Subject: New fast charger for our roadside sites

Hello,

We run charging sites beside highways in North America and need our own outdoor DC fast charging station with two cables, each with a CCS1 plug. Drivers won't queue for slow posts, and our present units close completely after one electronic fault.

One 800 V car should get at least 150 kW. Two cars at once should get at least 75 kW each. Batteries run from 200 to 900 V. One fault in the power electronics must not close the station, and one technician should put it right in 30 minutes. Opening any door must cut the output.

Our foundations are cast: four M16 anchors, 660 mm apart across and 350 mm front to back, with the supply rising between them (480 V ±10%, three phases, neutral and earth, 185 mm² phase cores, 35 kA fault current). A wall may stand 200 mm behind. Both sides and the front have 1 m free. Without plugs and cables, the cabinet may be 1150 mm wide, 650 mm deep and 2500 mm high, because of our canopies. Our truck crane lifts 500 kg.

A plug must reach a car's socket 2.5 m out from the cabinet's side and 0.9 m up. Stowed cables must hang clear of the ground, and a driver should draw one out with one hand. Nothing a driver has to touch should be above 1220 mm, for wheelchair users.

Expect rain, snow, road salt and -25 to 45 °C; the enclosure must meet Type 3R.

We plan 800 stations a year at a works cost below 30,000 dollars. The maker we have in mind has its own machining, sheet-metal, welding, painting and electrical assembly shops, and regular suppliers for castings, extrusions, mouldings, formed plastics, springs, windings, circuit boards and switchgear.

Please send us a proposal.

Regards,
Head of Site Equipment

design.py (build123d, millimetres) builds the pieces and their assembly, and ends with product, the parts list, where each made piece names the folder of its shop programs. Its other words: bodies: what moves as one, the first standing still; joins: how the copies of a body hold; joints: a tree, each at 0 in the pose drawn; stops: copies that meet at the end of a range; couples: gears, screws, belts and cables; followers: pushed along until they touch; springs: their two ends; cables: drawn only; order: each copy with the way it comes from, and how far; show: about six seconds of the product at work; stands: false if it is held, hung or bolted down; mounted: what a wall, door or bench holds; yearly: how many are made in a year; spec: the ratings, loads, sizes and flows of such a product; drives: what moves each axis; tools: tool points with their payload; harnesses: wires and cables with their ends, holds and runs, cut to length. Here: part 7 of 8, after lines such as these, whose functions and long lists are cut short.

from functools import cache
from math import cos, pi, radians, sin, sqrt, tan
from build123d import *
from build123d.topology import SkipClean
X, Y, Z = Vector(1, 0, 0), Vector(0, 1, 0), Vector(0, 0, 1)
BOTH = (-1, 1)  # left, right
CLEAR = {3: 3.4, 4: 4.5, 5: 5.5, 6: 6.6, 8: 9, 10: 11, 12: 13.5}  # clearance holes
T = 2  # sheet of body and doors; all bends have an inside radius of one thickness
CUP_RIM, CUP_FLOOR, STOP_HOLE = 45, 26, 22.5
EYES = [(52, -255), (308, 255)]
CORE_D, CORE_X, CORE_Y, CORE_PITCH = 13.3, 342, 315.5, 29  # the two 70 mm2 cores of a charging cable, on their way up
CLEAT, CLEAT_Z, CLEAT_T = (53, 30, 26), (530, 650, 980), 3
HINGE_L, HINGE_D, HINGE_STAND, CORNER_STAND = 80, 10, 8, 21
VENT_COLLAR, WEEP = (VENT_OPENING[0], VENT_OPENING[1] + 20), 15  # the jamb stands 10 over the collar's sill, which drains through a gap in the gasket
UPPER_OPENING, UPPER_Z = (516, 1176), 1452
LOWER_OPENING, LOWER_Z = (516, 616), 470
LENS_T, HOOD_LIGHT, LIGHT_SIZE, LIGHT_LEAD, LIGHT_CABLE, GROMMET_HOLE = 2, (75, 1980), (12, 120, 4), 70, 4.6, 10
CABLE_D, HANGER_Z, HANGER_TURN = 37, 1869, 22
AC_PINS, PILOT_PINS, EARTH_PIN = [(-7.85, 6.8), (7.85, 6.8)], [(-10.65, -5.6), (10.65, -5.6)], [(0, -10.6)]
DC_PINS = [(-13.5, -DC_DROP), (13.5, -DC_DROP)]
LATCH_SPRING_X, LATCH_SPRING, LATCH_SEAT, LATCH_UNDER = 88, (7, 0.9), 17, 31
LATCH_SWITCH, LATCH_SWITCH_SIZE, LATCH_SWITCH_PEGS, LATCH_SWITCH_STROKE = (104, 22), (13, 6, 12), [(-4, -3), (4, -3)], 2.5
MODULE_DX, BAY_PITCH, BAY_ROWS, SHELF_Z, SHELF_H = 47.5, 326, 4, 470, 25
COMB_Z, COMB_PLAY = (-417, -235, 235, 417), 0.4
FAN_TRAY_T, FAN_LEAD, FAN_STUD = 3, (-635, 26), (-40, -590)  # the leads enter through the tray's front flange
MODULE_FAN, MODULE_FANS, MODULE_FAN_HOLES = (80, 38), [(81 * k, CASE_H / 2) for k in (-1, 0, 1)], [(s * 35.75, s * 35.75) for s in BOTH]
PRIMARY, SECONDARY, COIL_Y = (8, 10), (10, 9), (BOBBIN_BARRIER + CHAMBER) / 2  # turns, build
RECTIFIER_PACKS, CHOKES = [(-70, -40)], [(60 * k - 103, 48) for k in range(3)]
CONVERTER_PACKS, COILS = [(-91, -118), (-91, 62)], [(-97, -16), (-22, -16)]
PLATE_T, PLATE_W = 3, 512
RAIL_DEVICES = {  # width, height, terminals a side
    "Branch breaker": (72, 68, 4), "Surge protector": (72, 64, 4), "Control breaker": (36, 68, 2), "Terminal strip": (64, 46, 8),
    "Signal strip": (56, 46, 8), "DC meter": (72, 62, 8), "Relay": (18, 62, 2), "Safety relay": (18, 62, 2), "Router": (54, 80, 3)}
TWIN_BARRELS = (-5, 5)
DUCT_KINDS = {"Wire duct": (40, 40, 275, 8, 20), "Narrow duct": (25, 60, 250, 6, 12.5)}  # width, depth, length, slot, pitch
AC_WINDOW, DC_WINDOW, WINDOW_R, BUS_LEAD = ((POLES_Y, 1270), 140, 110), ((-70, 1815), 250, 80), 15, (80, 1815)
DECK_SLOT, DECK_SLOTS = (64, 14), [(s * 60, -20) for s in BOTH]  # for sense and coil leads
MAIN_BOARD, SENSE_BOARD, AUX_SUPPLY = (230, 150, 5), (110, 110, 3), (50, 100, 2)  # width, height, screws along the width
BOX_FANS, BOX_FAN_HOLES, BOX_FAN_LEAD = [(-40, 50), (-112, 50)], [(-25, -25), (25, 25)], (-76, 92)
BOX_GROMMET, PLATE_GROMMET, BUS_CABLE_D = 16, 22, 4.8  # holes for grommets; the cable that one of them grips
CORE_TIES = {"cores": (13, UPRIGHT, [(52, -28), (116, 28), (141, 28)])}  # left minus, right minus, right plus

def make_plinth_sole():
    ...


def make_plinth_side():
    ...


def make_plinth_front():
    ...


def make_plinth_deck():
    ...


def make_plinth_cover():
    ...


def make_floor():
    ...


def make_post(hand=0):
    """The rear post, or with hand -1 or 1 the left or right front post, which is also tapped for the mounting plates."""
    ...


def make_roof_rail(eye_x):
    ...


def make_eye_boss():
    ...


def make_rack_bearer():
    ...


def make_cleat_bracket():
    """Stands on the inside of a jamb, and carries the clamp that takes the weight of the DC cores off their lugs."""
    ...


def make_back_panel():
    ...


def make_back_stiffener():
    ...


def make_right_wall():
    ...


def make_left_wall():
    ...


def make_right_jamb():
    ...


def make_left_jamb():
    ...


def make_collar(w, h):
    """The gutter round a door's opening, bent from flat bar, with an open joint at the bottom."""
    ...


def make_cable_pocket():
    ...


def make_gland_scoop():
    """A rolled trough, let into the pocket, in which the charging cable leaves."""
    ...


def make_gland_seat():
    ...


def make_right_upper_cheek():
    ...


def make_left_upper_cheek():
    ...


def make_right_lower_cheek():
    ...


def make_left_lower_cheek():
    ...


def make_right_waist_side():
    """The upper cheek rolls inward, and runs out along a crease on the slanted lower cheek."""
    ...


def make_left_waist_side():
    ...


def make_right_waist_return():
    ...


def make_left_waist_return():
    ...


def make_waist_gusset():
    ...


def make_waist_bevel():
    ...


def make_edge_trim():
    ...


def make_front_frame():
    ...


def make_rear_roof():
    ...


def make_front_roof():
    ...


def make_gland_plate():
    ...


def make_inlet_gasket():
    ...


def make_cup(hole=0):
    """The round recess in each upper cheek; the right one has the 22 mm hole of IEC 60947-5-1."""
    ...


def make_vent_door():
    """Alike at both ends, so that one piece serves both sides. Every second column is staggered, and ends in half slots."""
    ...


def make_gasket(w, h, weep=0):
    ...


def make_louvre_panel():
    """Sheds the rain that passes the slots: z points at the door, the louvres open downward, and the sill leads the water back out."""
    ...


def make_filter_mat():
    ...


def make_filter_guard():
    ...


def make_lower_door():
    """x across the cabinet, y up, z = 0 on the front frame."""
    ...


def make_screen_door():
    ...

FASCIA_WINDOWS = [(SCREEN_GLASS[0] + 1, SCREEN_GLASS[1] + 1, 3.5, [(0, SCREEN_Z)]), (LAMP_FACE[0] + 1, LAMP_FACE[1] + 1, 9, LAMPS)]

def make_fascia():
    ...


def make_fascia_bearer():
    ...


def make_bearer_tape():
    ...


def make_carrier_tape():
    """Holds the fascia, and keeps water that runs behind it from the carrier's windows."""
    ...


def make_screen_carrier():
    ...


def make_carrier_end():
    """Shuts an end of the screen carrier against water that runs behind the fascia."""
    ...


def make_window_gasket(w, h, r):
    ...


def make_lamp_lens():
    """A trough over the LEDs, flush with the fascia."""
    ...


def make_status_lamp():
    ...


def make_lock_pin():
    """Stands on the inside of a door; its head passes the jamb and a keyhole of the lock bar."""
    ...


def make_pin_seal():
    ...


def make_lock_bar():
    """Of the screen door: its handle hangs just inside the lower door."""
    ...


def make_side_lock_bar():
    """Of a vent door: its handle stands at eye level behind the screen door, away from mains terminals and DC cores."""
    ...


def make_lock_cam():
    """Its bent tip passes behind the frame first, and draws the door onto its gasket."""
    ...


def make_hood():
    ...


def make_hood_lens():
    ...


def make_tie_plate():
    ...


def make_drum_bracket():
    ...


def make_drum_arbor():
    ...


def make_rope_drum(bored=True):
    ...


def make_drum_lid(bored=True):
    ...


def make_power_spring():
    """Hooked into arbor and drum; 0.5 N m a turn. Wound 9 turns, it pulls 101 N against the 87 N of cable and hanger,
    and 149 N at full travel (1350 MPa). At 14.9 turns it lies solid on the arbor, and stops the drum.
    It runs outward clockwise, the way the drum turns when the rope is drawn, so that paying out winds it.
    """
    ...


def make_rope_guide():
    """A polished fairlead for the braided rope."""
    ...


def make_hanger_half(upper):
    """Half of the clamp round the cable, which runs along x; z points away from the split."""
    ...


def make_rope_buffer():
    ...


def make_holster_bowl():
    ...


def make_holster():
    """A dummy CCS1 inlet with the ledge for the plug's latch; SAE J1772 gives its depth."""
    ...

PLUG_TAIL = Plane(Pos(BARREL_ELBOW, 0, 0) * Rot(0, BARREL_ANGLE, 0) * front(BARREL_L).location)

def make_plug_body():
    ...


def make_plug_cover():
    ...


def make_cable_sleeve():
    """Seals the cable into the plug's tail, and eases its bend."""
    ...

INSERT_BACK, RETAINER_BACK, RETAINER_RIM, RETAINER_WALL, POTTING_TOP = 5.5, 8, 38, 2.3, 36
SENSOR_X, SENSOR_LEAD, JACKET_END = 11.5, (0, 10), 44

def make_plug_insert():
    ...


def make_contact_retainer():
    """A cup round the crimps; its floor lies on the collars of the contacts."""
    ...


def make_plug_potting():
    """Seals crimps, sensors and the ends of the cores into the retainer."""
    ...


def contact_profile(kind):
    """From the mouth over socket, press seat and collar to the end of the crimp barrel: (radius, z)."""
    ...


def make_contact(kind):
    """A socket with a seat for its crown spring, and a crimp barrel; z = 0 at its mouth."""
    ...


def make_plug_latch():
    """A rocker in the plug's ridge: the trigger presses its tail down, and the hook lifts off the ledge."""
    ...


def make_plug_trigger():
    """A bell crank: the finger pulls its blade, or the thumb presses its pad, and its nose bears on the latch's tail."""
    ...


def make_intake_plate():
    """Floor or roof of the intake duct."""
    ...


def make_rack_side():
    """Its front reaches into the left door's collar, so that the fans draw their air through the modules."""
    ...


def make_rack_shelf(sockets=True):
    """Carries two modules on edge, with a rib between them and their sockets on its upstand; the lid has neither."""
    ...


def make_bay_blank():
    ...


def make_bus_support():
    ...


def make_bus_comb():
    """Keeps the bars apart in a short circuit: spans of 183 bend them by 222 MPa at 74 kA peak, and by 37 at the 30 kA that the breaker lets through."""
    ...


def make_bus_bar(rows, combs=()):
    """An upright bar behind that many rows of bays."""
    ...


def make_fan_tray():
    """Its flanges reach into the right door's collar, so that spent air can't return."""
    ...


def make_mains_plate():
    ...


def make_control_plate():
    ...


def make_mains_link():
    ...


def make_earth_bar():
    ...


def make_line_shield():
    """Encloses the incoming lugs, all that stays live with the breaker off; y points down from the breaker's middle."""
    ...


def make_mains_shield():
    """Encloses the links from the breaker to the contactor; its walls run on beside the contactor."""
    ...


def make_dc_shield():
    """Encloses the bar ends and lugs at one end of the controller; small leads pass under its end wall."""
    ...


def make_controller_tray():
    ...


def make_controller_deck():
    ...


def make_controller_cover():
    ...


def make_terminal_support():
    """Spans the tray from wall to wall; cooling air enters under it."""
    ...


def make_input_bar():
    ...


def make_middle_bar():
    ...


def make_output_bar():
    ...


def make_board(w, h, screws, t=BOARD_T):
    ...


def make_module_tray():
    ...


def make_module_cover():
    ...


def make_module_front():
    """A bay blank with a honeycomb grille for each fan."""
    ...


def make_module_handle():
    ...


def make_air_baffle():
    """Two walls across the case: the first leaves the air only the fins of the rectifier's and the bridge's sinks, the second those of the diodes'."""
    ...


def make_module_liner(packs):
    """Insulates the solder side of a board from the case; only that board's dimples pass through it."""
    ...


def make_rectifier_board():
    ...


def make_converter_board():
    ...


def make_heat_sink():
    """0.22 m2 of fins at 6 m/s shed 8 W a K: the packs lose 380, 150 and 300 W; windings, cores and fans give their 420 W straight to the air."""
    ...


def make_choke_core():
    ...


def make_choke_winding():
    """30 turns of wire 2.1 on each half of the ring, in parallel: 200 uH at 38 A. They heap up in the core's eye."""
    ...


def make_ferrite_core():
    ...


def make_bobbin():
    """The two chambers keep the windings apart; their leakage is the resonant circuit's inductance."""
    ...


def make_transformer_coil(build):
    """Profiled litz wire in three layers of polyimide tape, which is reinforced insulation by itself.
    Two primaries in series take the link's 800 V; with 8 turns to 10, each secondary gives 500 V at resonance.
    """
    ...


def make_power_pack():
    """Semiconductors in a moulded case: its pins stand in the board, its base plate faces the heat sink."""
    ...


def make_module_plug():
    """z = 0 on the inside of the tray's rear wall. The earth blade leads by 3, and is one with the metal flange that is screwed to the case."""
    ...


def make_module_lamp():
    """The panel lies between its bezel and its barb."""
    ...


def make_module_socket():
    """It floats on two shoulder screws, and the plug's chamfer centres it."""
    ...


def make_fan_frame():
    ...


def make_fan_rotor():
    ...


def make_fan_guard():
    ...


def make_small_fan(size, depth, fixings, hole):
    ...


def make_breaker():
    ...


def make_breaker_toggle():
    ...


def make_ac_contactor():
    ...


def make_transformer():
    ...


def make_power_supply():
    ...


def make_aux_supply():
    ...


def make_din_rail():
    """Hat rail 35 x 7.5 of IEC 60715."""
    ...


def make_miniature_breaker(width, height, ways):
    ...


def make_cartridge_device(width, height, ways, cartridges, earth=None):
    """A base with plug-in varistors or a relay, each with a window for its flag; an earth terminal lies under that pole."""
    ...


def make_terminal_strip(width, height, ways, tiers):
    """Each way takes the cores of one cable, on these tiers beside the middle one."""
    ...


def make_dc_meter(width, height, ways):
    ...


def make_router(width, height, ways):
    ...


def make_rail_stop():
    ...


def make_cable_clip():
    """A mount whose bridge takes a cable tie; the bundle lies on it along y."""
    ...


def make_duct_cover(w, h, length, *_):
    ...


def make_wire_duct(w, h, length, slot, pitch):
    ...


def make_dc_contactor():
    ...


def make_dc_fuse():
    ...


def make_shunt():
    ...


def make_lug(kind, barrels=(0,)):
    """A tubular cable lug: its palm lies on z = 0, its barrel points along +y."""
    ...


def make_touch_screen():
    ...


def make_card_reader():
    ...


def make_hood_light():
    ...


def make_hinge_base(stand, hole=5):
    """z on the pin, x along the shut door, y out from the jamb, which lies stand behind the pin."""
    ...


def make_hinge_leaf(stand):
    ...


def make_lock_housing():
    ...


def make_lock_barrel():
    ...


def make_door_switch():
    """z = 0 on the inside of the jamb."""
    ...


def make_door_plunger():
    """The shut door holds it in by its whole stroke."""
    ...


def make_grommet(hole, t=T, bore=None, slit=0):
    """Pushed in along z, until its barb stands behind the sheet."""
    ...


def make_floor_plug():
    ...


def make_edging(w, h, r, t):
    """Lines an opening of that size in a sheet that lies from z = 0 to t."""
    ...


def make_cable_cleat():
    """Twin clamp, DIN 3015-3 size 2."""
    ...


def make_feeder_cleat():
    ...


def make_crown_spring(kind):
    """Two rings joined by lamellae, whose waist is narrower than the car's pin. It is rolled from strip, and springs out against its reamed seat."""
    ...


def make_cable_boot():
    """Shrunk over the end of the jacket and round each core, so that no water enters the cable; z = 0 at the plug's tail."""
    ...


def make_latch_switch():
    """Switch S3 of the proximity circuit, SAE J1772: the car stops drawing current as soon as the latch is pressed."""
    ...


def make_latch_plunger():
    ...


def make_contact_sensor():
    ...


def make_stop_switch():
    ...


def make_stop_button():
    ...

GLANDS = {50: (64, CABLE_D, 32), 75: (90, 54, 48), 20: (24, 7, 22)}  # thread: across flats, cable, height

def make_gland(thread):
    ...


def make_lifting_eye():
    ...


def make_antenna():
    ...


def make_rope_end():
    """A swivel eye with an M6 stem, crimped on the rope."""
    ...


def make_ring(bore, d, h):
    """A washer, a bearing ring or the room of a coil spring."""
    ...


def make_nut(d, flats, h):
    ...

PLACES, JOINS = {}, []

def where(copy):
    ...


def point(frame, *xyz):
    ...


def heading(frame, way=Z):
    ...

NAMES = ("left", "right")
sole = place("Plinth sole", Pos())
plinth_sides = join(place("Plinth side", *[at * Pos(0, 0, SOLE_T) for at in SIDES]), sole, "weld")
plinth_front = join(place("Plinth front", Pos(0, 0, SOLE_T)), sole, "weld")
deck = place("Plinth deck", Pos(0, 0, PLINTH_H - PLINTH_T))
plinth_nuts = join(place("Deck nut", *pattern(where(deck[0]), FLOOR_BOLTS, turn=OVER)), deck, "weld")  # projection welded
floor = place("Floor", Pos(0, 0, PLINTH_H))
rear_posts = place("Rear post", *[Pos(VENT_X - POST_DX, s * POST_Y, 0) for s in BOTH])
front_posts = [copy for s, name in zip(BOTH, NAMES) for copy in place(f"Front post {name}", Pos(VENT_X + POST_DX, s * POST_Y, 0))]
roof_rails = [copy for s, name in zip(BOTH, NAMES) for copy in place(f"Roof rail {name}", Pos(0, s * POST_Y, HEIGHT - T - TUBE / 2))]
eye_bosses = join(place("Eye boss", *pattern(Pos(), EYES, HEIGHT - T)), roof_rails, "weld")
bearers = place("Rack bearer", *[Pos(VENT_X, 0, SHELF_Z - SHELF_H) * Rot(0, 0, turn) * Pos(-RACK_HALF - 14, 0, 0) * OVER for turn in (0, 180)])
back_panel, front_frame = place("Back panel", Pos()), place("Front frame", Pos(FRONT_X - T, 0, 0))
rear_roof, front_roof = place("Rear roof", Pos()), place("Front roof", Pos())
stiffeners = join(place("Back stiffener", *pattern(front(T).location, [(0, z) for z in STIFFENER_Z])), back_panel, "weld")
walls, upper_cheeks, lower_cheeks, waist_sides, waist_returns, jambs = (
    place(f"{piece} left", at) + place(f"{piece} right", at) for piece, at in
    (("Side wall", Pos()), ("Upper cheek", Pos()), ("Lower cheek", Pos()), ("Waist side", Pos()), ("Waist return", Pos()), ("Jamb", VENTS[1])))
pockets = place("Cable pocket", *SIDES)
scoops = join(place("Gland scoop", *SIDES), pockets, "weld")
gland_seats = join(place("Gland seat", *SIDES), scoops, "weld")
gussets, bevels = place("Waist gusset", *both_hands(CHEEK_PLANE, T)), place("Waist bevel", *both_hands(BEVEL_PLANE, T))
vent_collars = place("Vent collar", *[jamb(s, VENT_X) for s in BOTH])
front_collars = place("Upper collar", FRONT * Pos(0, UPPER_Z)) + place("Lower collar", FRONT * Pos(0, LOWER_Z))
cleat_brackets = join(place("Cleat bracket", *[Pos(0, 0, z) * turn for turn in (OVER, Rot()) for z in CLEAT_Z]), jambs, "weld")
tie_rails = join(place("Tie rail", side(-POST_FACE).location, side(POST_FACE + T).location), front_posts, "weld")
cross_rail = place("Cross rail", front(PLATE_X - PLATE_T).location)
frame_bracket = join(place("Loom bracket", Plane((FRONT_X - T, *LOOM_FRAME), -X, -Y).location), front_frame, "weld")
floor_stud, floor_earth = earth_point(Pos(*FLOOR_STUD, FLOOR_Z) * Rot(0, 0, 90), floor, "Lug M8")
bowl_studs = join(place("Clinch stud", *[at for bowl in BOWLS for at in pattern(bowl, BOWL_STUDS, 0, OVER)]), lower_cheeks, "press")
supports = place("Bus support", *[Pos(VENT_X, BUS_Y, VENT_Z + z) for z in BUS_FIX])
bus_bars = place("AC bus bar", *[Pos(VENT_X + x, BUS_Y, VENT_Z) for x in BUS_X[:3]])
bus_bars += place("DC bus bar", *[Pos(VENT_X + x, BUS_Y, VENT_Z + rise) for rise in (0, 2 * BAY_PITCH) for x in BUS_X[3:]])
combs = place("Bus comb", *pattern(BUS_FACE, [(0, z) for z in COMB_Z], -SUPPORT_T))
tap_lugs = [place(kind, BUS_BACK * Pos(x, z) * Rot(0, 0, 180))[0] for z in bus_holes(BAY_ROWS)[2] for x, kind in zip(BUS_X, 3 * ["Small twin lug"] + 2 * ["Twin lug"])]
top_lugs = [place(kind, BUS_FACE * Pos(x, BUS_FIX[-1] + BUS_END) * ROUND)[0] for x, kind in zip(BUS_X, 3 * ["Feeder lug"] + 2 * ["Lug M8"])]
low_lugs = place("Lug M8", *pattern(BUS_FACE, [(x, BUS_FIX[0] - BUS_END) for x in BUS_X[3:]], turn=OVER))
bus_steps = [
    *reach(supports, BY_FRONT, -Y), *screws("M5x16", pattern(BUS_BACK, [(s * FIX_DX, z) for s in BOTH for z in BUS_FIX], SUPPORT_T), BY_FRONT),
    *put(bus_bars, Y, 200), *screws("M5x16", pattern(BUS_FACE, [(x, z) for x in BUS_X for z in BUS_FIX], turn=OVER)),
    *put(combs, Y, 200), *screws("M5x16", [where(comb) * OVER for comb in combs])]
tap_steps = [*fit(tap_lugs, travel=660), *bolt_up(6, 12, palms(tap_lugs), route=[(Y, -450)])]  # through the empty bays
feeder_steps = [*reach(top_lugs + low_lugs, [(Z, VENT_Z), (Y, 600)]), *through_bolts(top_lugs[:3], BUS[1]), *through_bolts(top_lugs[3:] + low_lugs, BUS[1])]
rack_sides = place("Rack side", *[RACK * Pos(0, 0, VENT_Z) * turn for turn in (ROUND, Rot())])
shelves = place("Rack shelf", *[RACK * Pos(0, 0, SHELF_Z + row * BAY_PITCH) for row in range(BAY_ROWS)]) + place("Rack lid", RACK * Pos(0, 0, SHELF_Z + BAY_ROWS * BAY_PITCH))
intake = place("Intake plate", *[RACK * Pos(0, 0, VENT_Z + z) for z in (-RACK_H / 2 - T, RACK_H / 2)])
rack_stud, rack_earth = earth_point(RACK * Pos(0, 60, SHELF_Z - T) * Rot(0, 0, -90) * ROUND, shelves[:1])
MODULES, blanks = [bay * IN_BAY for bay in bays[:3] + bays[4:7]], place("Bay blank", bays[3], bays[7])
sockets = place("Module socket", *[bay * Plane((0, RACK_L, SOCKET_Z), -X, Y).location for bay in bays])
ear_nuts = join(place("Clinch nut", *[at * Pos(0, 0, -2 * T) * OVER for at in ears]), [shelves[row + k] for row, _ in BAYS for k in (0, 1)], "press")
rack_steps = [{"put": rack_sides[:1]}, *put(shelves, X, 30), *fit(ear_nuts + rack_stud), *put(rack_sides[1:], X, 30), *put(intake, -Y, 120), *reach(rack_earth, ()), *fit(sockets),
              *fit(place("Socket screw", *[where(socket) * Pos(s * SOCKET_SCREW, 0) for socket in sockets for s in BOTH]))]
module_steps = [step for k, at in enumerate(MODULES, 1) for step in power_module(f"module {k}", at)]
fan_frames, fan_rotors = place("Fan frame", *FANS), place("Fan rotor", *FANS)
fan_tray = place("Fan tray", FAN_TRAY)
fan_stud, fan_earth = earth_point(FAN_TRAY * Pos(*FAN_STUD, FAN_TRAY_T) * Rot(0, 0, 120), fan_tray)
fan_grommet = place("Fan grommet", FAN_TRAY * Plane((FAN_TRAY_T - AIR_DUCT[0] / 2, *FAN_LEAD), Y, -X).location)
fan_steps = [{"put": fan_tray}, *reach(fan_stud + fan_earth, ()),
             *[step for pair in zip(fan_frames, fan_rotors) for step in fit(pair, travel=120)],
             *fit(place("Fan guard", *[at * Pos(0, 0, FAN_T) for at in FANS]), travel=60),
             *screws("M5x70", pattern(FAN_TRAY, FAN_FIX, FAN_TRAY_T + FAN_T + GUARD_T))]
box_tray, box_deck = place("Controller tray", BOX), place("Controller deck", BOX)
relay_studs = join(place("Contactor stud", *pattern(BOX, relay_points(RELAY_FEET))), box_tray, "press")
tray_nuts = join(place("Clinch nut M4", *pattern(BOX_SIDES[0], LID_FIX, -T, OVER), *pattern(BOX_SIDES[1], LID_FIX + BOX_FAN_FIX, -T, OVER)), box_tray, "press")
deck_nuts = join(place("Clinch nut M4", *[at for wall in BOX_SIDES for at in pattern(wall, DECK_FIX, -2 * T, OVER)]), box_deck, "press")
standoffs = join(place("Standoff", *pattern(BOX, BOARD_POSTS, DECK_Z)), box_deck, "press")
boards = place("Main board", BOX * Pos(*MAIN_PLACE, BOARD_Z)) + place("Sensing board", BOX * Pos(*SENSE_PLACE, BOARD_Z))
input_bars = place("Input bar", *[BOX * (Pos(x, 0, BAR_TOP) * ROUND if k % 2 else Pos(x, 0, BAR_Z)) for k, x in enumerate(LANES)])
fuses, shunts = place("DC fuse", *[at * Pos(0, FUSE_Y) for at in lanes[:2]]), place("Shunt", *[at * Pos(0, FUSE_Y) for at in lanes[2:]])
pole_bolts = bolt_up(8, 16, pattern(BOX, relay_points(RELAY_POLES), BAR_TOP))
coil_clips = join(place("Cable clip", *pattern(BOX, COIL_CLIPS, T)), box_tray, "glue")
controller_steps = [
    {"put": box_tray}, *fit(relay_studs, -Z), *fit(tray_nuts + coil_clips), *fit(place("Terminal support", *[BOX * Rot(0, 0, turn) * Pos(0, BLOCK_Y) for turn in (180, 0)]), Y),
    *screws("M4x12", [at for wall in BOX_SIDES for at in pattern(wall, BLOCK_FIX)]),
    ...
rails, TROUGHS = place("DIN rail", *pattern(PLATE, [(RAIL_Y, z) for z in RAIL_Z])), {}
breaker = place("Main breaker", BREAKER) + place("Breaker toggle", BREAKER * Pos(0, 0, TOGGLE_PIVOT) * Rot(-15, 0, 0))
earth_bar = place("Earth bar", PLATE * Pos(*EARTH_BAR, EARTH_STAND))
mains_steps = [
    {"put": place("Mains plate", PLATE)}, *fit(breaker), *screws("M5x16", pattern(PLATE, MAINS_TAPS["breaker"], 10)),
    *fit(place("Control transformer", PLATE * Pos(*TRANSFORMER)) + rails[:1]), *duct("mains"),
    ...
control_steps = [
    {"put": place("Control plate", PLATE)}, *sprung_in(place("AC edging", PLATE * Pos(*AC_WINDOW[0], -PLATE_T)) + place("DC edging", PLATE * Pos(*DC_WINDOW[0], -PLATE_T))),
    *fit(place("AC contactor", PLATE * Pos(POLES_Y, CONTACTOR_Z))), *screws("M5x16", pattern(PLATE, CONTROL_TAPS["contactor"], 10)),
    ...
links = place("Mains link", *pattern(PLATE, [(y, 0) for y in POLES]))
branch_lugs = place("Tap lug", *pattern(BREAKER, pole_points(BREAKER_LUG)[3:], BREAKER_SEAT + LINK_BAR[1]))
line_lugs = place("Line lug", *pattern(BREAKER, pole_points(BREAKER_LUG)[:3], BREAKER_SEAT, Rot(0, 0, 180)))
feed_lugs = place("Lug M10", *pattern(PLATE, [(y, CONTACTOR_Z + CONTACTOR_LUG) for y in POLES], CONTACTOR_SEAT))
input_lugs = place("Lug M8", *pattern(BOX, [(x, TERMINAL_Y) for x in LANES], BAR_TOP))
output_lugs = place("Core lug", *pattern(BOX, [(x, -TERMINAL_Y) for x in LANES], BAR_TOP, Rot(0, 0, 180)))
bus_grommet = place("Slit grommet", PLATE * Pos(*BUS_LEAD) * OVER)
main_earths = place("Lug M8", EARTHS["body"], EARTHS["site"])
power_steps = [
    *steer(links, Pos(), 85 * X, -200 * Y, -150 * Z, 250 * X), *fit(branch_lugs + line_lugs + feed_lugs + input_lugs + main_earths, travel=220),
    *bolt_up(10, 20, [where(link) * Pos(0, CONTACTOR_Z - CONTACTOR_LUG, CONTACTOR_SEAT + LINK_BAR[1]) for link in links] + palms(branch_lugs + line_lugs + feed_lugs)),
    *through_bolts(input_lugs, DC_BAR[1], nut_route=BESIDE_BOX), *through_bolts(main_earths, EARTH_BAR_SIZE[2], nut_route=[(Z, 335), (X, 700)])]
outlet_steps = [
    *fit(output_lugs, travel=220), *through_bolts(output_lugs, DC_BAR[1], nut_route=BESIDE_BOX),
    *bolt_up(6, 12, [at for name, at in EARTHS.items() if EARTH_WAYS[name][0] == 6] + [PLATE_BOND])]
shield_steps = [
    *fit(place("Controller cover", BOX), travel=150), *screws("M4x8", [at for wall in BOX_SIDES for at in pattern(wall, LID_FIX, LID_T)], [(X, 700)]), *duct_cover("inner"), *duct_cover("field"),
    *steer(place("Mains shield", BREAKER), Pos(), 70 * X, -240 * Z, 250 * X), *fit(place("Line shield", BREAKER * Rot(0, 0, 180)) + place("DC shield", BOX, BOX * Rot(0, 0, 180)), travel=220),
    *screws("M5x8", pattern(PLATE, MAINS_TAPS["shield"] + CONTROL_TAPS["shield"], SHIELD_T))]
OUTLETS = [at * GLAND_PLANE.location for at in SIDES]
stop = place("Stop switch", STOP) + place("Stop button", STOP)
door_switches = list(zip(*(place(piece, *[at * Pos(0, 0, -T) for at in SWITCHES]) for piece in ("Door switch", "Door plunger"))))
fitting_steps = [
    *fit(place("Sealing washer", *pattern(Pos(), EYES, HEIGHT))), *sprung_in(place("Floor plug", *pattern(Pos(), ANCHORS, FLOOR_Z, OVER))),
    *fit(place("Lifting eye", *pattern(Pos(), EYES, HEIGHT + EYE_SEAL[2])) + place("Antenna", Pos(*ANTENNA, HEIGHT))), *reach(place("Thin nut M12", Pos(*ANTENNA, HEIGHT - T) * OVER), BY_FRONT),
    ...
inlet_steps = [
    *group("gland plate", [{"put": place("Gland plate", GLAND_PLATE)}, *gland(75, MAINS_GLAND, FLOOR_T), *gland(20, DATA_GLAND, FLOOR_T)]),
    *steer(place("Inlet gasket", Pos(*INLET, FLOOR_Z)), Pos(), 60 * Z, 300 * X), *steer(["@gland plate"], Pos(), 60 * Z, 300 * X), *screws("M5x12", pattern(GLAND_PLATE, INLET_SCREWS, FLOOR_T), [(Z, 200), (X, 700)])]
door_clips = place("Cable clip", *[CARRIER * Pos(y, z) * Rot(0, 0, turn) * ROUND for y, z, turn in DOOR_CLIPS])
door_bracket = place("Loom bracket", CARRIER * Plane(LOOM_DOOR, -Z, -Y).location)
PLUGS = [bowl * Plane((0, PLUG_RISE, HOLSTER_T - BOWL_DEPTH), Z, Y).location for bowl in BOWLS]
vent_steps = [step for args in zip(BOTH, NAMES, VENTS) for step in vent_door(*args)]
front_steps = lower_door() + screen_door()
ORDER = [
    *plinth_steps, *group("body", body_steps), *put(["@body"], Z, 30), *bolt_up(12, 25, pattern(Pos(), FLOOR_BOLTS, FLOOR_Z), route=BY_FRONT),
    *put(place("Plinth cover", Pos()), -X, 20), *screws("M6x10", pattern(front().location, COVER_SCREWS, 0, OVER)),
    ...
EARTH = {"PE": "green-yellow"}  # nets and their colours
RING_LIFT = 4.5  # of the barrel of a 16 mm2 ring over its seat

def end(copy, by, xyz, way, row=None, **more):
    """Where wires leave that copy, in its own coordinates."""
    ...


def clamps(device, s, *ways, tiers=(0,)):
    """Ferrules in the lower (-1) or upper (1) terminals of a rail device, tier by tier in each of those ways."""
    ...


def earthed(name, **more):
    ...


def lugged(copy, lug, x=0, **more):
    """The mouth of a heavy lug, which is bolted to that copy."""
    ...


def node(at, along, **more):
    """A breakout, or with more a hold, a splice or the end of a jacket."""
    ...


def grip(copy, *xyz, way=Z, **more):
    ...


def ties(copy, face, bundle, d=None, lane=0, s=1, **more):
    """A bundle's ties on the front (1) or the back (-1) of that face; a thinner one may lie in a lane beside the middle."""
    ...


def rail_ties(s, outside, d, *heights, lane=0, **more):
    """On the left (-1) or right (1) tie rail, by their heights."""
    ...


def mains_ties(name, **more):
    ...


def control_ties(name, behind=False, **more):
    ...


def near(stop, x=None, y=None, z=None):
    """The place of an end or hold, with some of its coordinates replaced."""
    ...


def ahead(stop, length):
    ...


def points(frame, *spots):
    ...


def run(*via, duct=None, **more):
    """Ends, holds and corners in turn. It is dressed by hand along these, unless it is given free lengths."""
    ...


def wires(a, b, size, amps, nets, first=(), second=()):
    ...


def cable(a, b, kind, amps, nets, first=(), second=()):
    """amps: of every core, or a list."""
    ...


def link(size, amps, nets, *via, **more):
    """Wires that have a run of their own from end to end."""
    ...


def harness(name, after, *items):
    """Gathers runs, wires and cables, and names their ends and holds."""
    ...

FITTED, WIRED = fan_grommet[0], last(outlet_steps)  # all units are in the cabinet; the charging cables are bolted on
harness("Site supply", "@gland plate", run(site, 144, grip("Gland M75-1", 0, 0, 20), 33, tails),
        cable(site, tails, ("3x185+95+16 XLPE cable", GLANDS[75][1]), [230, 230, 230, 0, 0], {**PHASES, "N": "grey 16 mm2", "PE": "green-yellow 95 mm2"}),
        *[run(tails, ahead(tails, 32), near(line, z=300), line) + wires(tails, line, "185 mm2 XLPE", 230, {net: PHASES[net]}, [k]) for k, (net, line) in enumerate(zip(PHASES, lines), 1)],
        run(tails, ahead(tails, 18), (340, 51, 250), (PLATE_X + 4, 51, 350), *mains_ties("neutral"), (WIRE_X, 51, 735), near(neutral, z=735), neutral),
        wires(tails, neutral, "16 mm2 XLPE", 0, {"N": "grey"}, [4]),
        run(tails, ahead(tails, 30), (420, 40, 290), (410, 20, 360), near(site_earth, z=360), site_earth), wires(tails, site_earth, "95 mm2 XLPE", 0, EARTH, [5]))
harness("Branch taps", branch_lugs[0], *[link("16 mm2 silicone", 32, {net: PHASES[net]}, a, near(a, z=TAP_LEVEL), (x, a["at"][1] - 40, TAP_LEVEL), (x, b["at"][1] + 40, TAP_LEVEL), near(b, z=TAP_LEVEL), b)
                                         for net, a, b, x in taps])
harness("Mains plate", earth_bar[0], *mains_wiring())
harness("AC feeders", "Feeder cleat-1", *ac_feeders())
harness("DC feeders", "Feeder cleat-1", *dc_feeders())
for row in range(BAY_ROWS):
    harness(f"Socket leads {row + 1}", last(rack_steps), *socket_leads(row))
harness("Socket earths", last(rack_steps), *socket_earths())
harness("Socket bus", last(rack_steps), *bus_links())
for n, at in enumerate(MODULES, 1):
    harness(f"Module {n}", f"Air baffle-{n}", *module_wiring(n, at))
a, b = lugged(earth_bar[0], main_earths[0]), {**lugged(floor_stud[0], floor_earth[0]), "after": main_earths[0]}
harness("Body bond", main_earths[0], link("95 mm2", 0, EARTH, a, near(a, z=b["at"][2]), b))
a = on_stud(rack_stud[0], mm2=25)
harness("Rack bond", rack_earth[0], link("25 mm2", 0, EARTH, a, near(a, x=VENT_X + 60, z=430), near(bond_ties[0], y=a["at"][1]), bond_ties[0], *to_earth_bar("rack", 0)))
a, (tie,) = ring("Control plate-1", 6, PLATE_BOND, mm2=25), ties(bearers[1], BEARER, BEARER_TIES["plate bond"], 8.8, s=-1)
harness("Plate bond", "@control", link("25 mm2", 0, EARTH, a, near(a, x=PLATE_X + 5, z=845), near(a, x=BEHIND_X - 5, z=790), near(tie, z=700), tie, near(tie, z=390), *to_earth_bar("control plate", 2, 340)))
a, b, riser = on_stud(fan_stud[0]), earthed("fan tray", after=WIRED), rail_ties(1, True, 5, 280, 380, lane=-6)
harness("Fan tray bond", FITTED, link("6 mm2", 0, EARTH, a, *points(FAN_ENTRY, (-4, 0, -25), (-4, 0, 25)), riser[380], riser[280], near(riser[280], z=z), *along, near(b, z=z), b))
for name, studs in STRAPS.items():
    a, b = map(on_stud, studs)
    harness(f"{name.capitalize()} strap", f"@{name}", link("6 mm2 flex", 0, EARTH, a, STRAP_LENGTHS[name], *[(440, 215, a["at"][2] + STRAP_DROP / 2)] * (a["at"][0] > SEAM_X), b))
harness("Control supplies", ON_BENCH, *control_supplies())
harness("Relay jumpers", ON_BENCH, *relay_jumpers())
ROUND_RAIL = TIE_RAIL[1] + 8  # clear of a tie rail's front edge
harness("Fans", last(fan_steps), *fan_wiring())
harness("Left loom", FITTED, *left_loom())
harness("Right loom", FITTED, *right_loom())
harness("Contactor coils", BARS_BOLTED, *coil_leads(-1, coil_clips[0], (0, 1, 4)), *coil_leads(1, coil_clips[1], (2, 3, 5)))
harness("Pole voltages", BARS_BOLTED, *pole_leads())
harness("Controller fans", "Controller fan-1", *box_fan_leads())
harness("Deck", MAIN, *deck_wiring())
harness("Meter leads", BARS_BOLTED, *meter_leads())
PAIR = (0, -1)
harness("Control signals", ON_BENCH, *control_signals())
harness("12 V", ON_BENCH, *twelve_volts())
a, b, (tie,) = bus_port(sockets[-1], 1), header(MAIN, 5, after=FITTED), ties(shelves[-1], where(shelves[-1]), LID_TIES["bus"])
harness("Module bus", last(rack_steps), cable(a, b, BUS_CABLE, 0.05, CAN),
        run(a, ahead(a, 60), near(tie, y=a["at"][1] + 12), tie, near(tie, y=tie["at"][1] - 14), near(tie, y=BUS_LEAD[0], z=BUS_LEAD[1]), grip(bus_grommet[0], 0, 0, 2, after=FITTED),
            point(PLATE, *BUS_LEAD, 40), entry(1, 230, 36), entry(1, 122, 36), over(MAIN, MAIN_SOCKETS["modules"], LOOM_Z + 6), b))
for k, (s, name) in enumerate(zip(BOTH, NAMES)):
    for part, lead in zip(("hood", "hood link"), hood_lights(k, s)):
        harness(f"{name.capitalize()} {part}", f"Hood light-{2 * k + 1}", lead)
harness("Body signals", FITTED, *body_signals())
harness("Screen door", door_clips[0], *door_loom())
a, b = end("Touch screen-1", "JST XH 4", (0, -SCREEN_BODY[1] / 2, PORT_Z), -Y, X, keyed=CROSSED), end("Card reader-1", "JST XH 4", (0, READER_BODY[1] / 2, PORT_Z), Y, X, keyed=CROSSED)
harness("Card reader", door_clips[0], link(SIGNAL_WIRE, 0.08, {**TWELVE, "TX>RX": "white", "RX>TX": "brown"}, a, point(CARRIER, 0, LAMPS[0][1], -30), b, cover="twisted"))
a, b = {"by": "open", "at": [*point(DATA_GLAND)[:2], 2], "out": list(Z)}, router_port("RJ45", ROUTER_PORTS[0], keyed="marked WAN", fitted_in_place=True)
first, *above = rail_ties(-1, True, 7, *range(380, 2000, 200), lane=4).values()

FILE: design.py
harness("Site network", WIRED, cable(a, b, ("Cat6 outdoor cable", GLANDS[20][1]), 0, {}),
        run(a, 134, grip("Gland M20-1", 0, 0, 10), 600, near(a, z=185), (380, -240, 185), (340, -290, 190), near(first, x=ROUND_RAIL, z=310), first, *[stop for tie in above for stop in (200, tie)],
            385, near(first, z=2065), (ahead(b, 55)[0], -230, 2065), ahead(b, 55), b))

# Charging cables: 2 x 70 + 16 mm2, pilot and its return, and a pair for each Pt1000; 2.2 kg a metre
CHARGING_CABLE = ("1x16+2x70+2x0.75+4x0.5 charging cable", CABLE_D)
LOOPS = (  # from gland to hanger, and on to the plug: the free length, and where the fitter leads it before it springs open and sags
    (2460, [(170, 470, 40), (20, 590, 50), (10, 540, 220), (0, 630, 870), (110, 570, 1600), (110, 550, 1910)]),
    (2850, [(330, 690, 1850), (400, 520, 1570), (850, 710, 630), (480, 740, 40), (910, 740, 70), (910, 650, 330)]))


def charging_cable(k, s, name):
    at, tail, crimped = PLUGS[k], PLUGS[k] * PLUG_TAIL.location, {"after": f"@pilot contact-{2 * k + 2}"}
    rear, fore = ([length, *((x, s * y, z) for x, y, z in loop)] for length, loop in LOOPS)
    inner = node(point(OUTLETS[k], 0, 0, -16), heading(OUTLETS[k]), by="strip")
    outer = node(point(tail, 0, 0, -JACKET_END - 6), heading(tail, -Z), by="strip", body=f"{name} plug")
    signals = {f"CP{k + 1}": "white", "GND": "black", f"TEMP{2 * k + 1}": "violet", "RETURN1": "grey", f"TEMP{2 * k + 2}": "brown", "RETURN2": "pink"}
    sizes = 2 * ["70 mm2 silicone"] + ["16 mm2 flex"] + 2 * ["0.75 mm2 flex"] + 4 * ["0.5 mm2 flex"]
    nets, amps = {"DC+": "red", "DC-": "blue", **EARTH, **signals}, [250, 250, 0] + 6 * [0.012]

    def core(n, a, b, pin=1):
        net = list(nets)[n]
        return wires(a, b, sizes[n], amps[n], {net: nets[net]}, [n + 1], [pin])

    yield run(inner, 26, grip(f"Gland M50-{k + 1}", 0, 0, 10), *rear, grip(f"Hanger top-{k + 1}", way=X, after=f"Hanger bottom-{k + 1}"),
              *fore, grip(f"Cable sleeve-{k + 1}"), 50, outer)
    yield cable(inner, outer, CHARGING_CABLE, amps, {net: f"{colour} {size}" for (net, colour), size in zip(nets.items(), sizes)})

    # In the plug
    free, switch = RETAINER_RIM + 8, f"Latch switch-{k + 1}"

    def crimp(kind, number):
        """The mouth of a contact's barrel, which goes on when the core has passed boot and retainer."""
        contact, (rim, z) = f"{kind} contact-{number}", contact_profile(kind)[-1]
        return end(contact, "weld", (rim, 0, z), Z, pins={"1": point(where(contact), 0, 0, z)}, drawn=contact, fitted_in_place=True, **crimped)

    for n, (u, (y, z)) in enumerate(zip(BOTH, DC_PINS)):
        b, sensor = crimp("DC", 2 * k + n + 1), f"Contact sensor-{2 * k + n + 1}"
        yield run(outer, point(at, 106, 8 * u, -38), b) + core(n, outer, b)
        b = end(sensor, "solder", (*SENSOR_LEAD, 5), Z, X, pitch=1.8, after=sensor)
        yield run(outer, *points(at, (112, 9 * u, -27), (free, y, z + SENSOR_LEAD[1])), b) + core(5 + 2 * n, outer, b) + core(6 + 2 * n, outer, b, 2)
    b = crimp("Earth", k + 1)
    yield run(outer, point(at, 92, *EARTH_PIN[0]), b) + core(2, outer, b)
    b = crimp("Pilot", 2 * k + 1)
    yield run(outer, *points(at, (92, -7, -6), (free, *PILOT_PINS[0])), b) + core(3, outer, b)
    a, b = (end(switch, "solder", (x, 0, -LATCH_SWITCH_SIZE[2] / 2), -Z, after=switch) for x in (-5, 2))
    yield run(outer, *points(at, (104, 6, -12), (106, 0, 8)), b) + core(4, outer, b)
    yield link(sizes[3], 0.02, {"PP": "orange"}, a, *points(at, (99, 0, 6), (80, 9, -4), (free, *PILOT_PINS[1])), crimp("Pilot", 2 * k + 2))

    # In the cabinet: the lugs are crimped on when the cores have passed gland and cleats
    for n, lane in enumerate((k, 3 - k)):
        b, y = lugged(f"Output bar-{lane + 1}", output_lugs[lane], fitted_in_place=True), s * (CORE_Y + (0.5 - n) * CORE_PITCH)
        cleats = [node((CORE_X, y, z), Z, by=f"Cable cleat-{len(CLEAT_Z) * k + m}") for m, z in enumerate(CLEAT_Z, 1)]
        tie = [None, *ties("Core shelf-1", where("Core shelf-1"), CORE_TIES["cores"], CORE_D)][3 - n if k else n]
        across = [ahead(cleats[-1], 32), near(tie, y=y), tie, near(tie, y=b["at"][1]), near(b, z=CORE_RISE)] if tie else [(CORE_X, y, CORE_OVER), near(b, z=CORE_OVER)]
        yield run(inner, ahead(inner, -40 - 12 * n), (CORE_X, y, 402 + 22 * n), *cleats, *across, b) + core(n, inner, b)
    earth, pilots = earthed(f"{name} cable", mm2=16, fitted_in_place=True, after=WIRED), clamps("Signal strip-1", -1, *range(5 * k, 5 * k + 3), tiers=PAIR)
    x = earth["at"][0] + RING_LIFT
    if k:
        down, along, up = rail_ties(s, True, 12, 280, lane=3)[280], mains_ties("right cable"), mains_ties("pilots")
        z = along[0]["at"][2]
        yield run(inner, ahead(inner, -32), near(down, y=s * 290, z=360), down, near(down, z=z), *along, cover="sleeve")
        yield run(along[1], near(earth, x=x, z=z), earth) + run(along[1], near(up[0], z=z), *up, near(pilots, z=850), pilots, cover="grey sleeve")
    else:
        down, up, along = rail_ties(s, True, 7.3, 280, lane=-4)[280], rail_ties(s, True, 7, 480, 780, lane=-4), control_ties("left cable", d=7, lane=3)
        yield run(inner, ahead(inner, -25), near(down, y=s * 285, z=350), down, near(down, z=195), near(earth, x=x, z=195), earth)
        yield run(inner, ahead(inner, -30), near(up[480], y=s * 284, z=400), *up.values(), near(up[780], y=s * 292, z=825), (ROUND_RAIL + 5, s * 290, 845), (ROUND_RAIL + 5, s * 255, 855),
                  near(along[0], y=-245), *along, near(pilots, z=870), pilots, cover="grey sleeve")
    yield core(2, inner, earth) + [wire for n in range(6) for wire in core(3 + n, inner, pilots, n + 1)]


CORE_OVER, CORE_RISE = 1125, 1165  # heights at which the left plus core crosses, and from which the others rise straight to their lugs
for k, (s, name) in enumerate(zip(BOTH, NAMES)):
    harness(f"{name.capitalize()} charging cable", f"@{name} plug", *charging_cable(k, s, name))


def copies(name, piece):
    return [at * piece for at in PLACES[name]]


if __name__ == "__main__":
    assembly = Compound(children=[
        *copies("Plinth sole", make_plinth_sole()),  # Plinth sole
        *copies("Plinth side", make_plinth_side()),  # Plinth side
        *copies("Plinth front", make_plinth_front()),  # Plinth front
        *copies("Plinth deck", make_plinth_deck()),  # Plinth deck
        *copies("Plinth cover", make_plinth_cover()),  # Plinth cover
        *copies("Floor", make_floor()),  # Floor
        *copies("Rear post", make_post()),  # Rear post
        *copies("Front post left", make_post(-1)),  # Front post left
        *copies("Roof rail left", make_roof_rail(EYES[0][0])),  # Roof rail left
        *copies("Side wall left", make_left_wall()),  # Side wall left
        *copies("Jamb left", make_left_jamb()),  # Jamb left
        *copies("Upper cheek left", make_left_upper_cheek()),  # Upper cheek left
        *copies("Lower cheek left", make_left_lower_cheek()),  # Lower cheek left
        *copies("Waist side left", make_left_waist_side()),  # Waist side left
        *copies("Waist return left", make_left_waist_return()),  # Waist return left
        *copies("Front post right", make_post(1)),  # Front post right
        *copies("Roof rail right", make_roof_rail(EYES[1][0])),  # Roof rail right
        *copies("Side wall right", make_right_wall()),  # Side wall right
        *copies("Jamb right", make_right_jamb()),  # Jamb right
        *copies("Upper cheek right", make_right_upper_cheek()),  # Upper cheek right
        *copies("Lower cheek right", make_right_lower_cheek()),  # Lower cheek right
        *copies("Waist side right", make_right_waist_side()),  # Waist side right
        *copies("Waist return right", make_right_waist_return()),  # Waist return right

        *copies("Eye boss", make_eye_boss()),  # Eye boss
        *copies("Rack bearer", make_rack_bearer()),  # Rack bearer
        *copies("Cleat bracket", make_cleat_bracket()),  # Cleat bracket
        *copies("Back panel", make_back_panel()),  # Back panel
        *copies("Back stiffener", make_back_stiffener()),  # Back stiffener
        *copies("Cable pocket", make_cable_pocket()),  # Cable pocket
        *copies("Gland scoop", make_gland_scoop()),  # Gland scoop
        *copies("Gland seat", make_gland_seat()),  # Gland seat
        *copies("Waist gusset", make_waist_gusset()),  # Waist gusset
        *copies("Waist bevel", make_waist_bevel()),  # Waist bevel
        *copies("Front frame", make_front_frame()),  # Front frame
        *copies("Rear roof", make_rear_roof()),  # Rear roof
        *copies("Front roof", make_front_roof()),  # Front roof
        *copies("Vent door", make_vent_door()),  # Vent door
        *copies("Lower door", make_lower_door()),  # Lower door
        *copies("Vent collar", make_collar(*VENT_COLLAR)),  # Vent collar
        *copies("Vent gasket", make_gasket(*VENT_COLLAR, WEEP)),  # Vent gasket
        *copies("Upper collar", make_collar(*UPPER_OPENING)),  # Upper collar
        *copies("Upper gasket", make_gasket(*UPPER_OPENING)),  # Upper gasket
        *copies("Lower collar", make_collar(*LOWER_OPENING)),  # Lower collar
        *copies("Lower gasket", make_gasket(*LOWER_OPENING)),  # Lower gasket
        *copies("Edge trim", make_edge_trim()),  # Edge trim
        *copies("Gland plate", make_gland_plate()),  # Gland plate
        *copies("Inlet gasket", make_inlet_gasket()),  # Inlet gasket
        *copies("Blank cup", make_cup()),  # Blank cup
        *copies("Stop cup", make_cup(STOP_HOLE)),  # Stop cup
        *copies("Louvre panel", make_louvre_panel()),  # Louvre panel
        *copies("Filter mat", make_filter_mat()),  # Filter mat
        *copies("Filter guard", make_filter_guard()),  # Filter guard
        *copies("Screen door", make_screen_door()),  # Screen door
        *copies("Screen carrier", make_screen_carrier()),  # Screen carrier
        *copies("Carrier end", make_carrier_end()),  # Carrier end
        *copies("Screen gasket", make_window_gasket(*FASCIA_WINDOWS[0][:3])),  # Screen gasket
        *copies("Lamp gasket", make_window_gasket(*FASCIA_WINDOWS[1][:3])),  # Lamp gasket
        *copies("Lamp lens", make_lamp_lens()),  # Lamp lens
        *copies("Status lamp", make_status_lamp()),  # Status lamp
        *copies("Fascia bearer", make_fascia_bearer()),  # Fascia bearer
        *copies("Bearer tape", make_bearer_tape()),  # Bearer tape
        *copies("Carrier tape", make_carrier_tape()),  # Carrier tape
        *copies("Fascia", make_fascia()),  # Fascia
        *copies("Lock pin", make_lock_pin()),  # Lock pin
        *copies("Pin seal", make_pin_seal()),  # Pin seal
        *copies("Lock bar", make_lock_bar()),  # Lock bar
        *copies("Side lock bar", make_side_lock_bar()),  # Side lock bar
        *copies("Lock cam", make_lock_cam()),  # Lock cam
        *copies("Hood", make_hood()),  # Hood
        *copies("Hood lens", make_hood_lens()),  # Hood lens
        *copies("Tie plate", make_tie_plate()),  # Tie plate
        *copies("Drum bracket", make_drum_bracket()),  # Drum bracket
        *copies("Drum arbor", make_drum_arbor()),  # Drum arbor
        *copies("Rope drum", make_rope_drum()),  # Rope drum
        *copies("Drum lid", make_drum_lid()),  # Drum lid
        *copies("Rope guide", make_rope_guide()),  # Rope guide
        *copies("Hanger top", make_hanger_half(True)),  # Hanger top
        *copies("Hanger bottom", make_hanger_half(False)),  # Hanger bottom
        *copies("Rope buffer", make_rope_buffer()),  # Rope buffer
        *copies("Holster bowl", make_holster_bowl()),  # Holster bowl
        *copies("Holster", make_holster()),  # Holster
        *copies("Plug body", make_plug_body()),  # Plug body
        *copies("Plug cover", make_plug_cover()),  # Plug cover
        *copies("Plug insert", make_plug_insert()),  # Plug insert
        *copies("Contact retainer", make_contact_retainer()),  # Contact retainer
        *copies("Plug potting", make_plug_potting()),  # Plug potting
        *copies("Plug latch", make_plug_latch()),  # Plug latch
        *copies("Plug trigger", make_plug_trigger()),  # Plug trigger
        *copies("Cable sleeve", make_cable_sleeve()),  # Cable sleeve
        *copies("DC contact", make_contact("DC")),  # DC contact
        *copies("Earth contact", make_contact("Earth")),  # Earth contact
        *copies("Pilot contact", make_contact("Pilot")),  # Pilot contact
        *copies("Rack side", make_rack_side()),  # Rack side
        *copies("Intake plate", make_intake_plate()),  # Intake plate
        *copies("Rack shelf", make_rack_shelf()),  # Rack shelf
        *copies("Bay blank", make_bay_blank()),  # Bay blank
        *copies("Fan tray", make_fan_tray()),  # Fan tray
        *copies("Mains plate", make_mains_plate()),  # Mains plate
        *copies("Control plate", make_control_plate()),  # Control plate
        *copies("Rack lid", make_rack_shelf(sockets=False)),  # Rack lid
        *copies("Bus support", make_bus_support()),  # Bus support
        *copies("Bus comb", make_bus_comb()),  # Bus comb
        *copies("AC bus bar", make_bus_bar(BAY_ROWS, COMB_Z)),  # AC bus bar
        *copies("DC bus bar", make_bus_bar(BAY_ROWS // 2)),  # DC bus bar
        *copies("Mains link", make_mains_link()),  # Mains link
        *copies("Earth bar", make_earth_bar()),  # Earth bar
        *copies("Input bar", make_input_bar()),  # Input bar
        *copies("Middle bar", make_middle_bar()),  # Middle bar
        *copies("Output bar", make_output_bar()),  # Output bar
        *copies("Mains shield", make_mains_shield()),  # Mains shield
        *copies("Line shield", make_line_shield()),  # Line shield
        *copies("DC shield", make_dc_shield()),  # DC shield
        *copies("Controller tray", make_controller_tray()),  # Controller tray
        *copies("Controller deck", make_controller_deck()),  # Controller deck
        *copies("Controller cover", make_controller_cover()),  # Controller cover
        *copies("Terminal support", make_terminal_support()),  # Terminal support
        *copies("Main board", make_board(*MAIN_BOARD)),  # Main board
        *copies("Sensing board", make_board(*SENSE_BOARD)),  # Sensing board
        *copies("Module tray", make_module_tray()),  # Module tray
        *copies("Module cover", make_module_cover()),  # Module cover
        *copies("Module front", make_module_front()),  # Module front
        *copies("Module handle", make_module_handle()),  # Module handle
        *copies("Module liner", make_module_liner(RECTIFIER_PACKS)),  # Module liner
        *copies("Cover liner", make_module_liner(CONVERTER_PACKS)),  # Cover liner
        *copies("Air baffle", make_air_baffle()),  # Air baffle
        *copies("Rectifier board", make_rectifier_board()),  # Rectifier board
        *copies("Converter board", make_converter_board()),  # Converter board
        *copies("Heat sink", make_heat_sink()),  # Heat sink
        *copies("Choke core", make_choke_core()),  # Choke core
        *copies("Choke winding", make_choke_winding()),  # Choke winding
        *copies("Ferrite core", make_ferrite_core()),  # Ferrite core
        *copies("Bobbin", make_bobbin()),  # Bobbin
        *copies("Primary coil", make_transformer_coil(PRIMARY[1])),  # Primary coil
        *copies("Transformer coil", make_transformer_coil(SECONDARY[1])),  # Transformer coil
        *copies("Rectifier pack", make_power_pack()),  # Rectifier pack
        *copies("Bridge pack", make_power_pack()),  # Bridge pack
        *copies("Diode pack", make_power_pack()),  # Diode pack
        *copies("Module fan", make_small_fan(*MODULE_FAN, MODULE_FAN_HOLES, 4)),  # Module fan
        *copies("Module plug", make_module_plug()),  # Module plug
        *copies("Module lamp", make_module_lamp()),  # Module lamp
        *copies("Module socket", make_module_socket()),  # Module socket
        *copies("Fan frame", make_fan_frame()),  # Fan frame
        *copies("Fan rotor", make_fan_rotor()),  # Fan rotor
        *copies("Fan guard", make_fan_guard()),  # Fan guard
        *copies("Controller fan", make_small_fan(60, 25, BOX_FAN_HOLES, CLEAR[4])),  # Controller fan
        *copies("Main breaker", make_breaker()),  # Main breaker
        *copies("Breaker toggle", make_breaker_toggle()),  # Breaker toggle
        *copies("AC contactor", make_ac_contactor()),  # AC contactor
        *copies("Control transformer", make_transformer()),  # Control transformer
        *copies("Power supply", make_power_supply()),  # Power supply
        *copies("Auxiliary supply", make_aux_supply()),  # Auxiliary supply
        *copies("DIN rail", make_din_rail()),  # DIN rail
        *copies("Wire duct", make_wire_duct(*DUCT_KINDS["Wire duct"])),  # Wire duct
        *copies("Duct cover", make_duct_cover(*DUCT_KINDS["Wire duct"])),  # Duct cover
        *copies("Narrow duct", make_wire_duct(*DUCT_KINDS["Narrow duct"])),  # Narrow duct
        *copies("Narrow duct cover", make_duct_cover(*DUCT_KINDS["Narrow duct"])),  # Narrow duct cover
        *copies("Rail stop", make_rail_stop()),  # Rail stop
        *copies("Branch breaker", make_miniature_breaker(*RAIL_DEVICES["Branch breaker"])),  # Branch breaker
        *copies("Surge protector", make_cartridge_device(*RAIL_DEVICES["Surge protector"], 4, earth=2)),  # Surge protector
        *copies("Control breaker", make_miniature_breaker(*RAIL_DEVICES["Control breaker"])),  # Control breaker
        *copies("Terminal strip", make_terminal_strip(*RAIL_DEVICES["Terminal strip"], BOTH)),  # Terminal strip
        *copies("Signal strip", make_terminal_strip(*RAIL_DEVICES["Signal strip"], (-1,))),  # Signal strip
        *copies("DC meter", make_dc_meter(*RAIL_DEVICES["DC meter"])),  # DC meter
        *copies("Relay", make_cartridge_device(*RAIL_DEVICES["Relay"], 1)),  # Relay
        *copies("Safety relay", make_cartridge_device(*RAIL_DEVICES["Safety relay"], 1)),  # Safety relay
        *copies("Router", make_router(*RAIL_DEVICES["Router"])),  # Router
        *copies("DC contactor", make_dc_contactor()),  # DC contactor
        *copies("DC fuse", make_dc_fuse()),  # DC fuse
        *copies("Shunt", make_shunt()),  # Shunt
        *copies("Twin lug", make_lug("Twin lug", TWIN_BARRELS)),  # Twin lug
        *copies("Small twin lug", make_lug("Small twin lug", TWIN_BARRELS)),  # Small twin lug
        *copies("Core lug", make_lug("Core lug")),  # Core lug
        *copies("Lug M8", make_lug("Lug M8")),  # Lug M8
        *copies("Feeder lug", make_lug("Feeder lug")),  # Feeder lug
        *copies("Tap lug", make_lug("Tap lug")),  # Tap lug
        *copies("Lug M10", make_lug("Lug M10")),  # Lug M10
        *copies("Line lug", make_lug("Line lug")),  # Line lug
        *copies("Touch screen", make_touch_screen()),  # Touch screen
        *copies("Card reader", make_card_reader()),  # Card reader
        *copies("Cable clip", make_cable_clip()),  # Cable clip
        *copies("Hood light", make_hood_light()),  # Hood light
        *copies("Hinge base", make_hinge_base(HINGE_STAND)),  # Hinge base
        *copies("Hinge leaf", make_hinge_leaf(HINGE_STAND)),  # Hinge leaf
        *copies("Corner hinge base", make_hinge_base(CORNER_STAND)),  # Corner hinge base
        *copies("Corner hinge leaf", make_hinge_leaf(CORNER_STAND)),  # Corner hinge leaf
        *copies("Screen hinge base", make_hinge_base(HINGE_STAND, CLEAR[5])),  # Screen hinge base
        *copies("Screen hinge leaf", make_hinge_leaf(HINGE_STAND)),  # Screen hinge leaf
        *copies("Lock housing", make_lock_housing()),  # Lock housing
        *copies("Lock barrel", make_lock_barrel()),  # Lock barrel
        *copies("Door switch", make_door_switch()),  # Door switch
        *copies("Door plunger", make_door_plunger()),  # Door plunger
        *copies("Latch switch", make_latch_switch()),  # Latch switch
        *copies("Latch plunger", make_latch_plunger()),  # Latch plunger
        *copies("Contact sensor", make_contact_sensor()),  # Contact sensor
        *copies("DC crown spring", make_crown_spring("DC")),  # DC crown spring
        *copies("Earth crown spring", make_crown_spring("Earth")),  # Earth crown spring
        *copies("Pilot crown spring", make_crown_spring("Pilot")),  # Pilot crown spring
        *copies("Cable boot", make_cable_boot()),  # Cable boot
        *copies("Stop switch", make_stop_switch()),  # Stop switch
        *copies("Stop button", make_stop_button()),  # Stop button
        *copies("Ring nut M22", make_nut(22, 27, 5)),  # Ring nut M22
        *copies("Gland M50", make_gland(50)),  # Gland M50
        *copies("Gland nut M50", make_nut(50, 60, 6)),  # Gland nut M50
        *copies("Gland M75", make_gland(75)),  # Gland M75
        *copies("Gland nut M75", make_nut(75, 85, 6)),  # Gland nut M75
        *copies("Gland M20", make_gland(20)),  # Gland M20
        *copies("Gland nut M20", make_nut(20, 26, 6)),  # Gland nut M20
        *copies("Cable cleat", make_cable_cleat()),  # Cable cleat
        *copies("Feeder cleat", make_feeder_cleat()),  # Feeder cleat
        *copies("Floor plug", make_floor_plug()),  # Floor plug
        *copies("Wall grommet", make_grommet(GROMMET_HOLE, bore=LIGHT_CABLE)),  # Wall grommet
        *copies("Box grommet", make_grommet(BOX_GROMMET)),  # Box grommet
        *copies("Fan grommet", make_grommet(PLATE_GROMMET, FAN_TRAY_T)),  # Fan grommet
        *copies("Slit grommet", make_grommet(PLATE_GROMMET, PLATE_T, BUS_CABLE_D, 0.5)),  # Slit grommet
        *copies("AC edging", make_edging(*AC_WINDOW[1:], WINDOW_R, PLATE_T)),  # AC edging
        *copies("DC edging", make_edging(*DC_WINDOW[1:], WINDOW_R, PLATE_T)),  # DC edging
        *copies("Deck edging", make_edging(*DECK_SLOT, DECK_SLOT[1] / 2, T)),  # Deck edging
        *copies("Lifting eye", make_lifting_eye()),  # Lifting eye
        *copies("Antenna", make_antenna()),  # Antenna
        *copies("Rope end", make_rope_end()),  # Rope end
        *copies("Power spring", make_power_spring()),  # Power spring
        *copies("Latch spring", make_ring(LATCH_SPRING[0] - 2 * LATCH_SPRING[1], LATCH_SPRING[0], LATCH_UNDER - LATCH_SEAT)),  # Latch spring
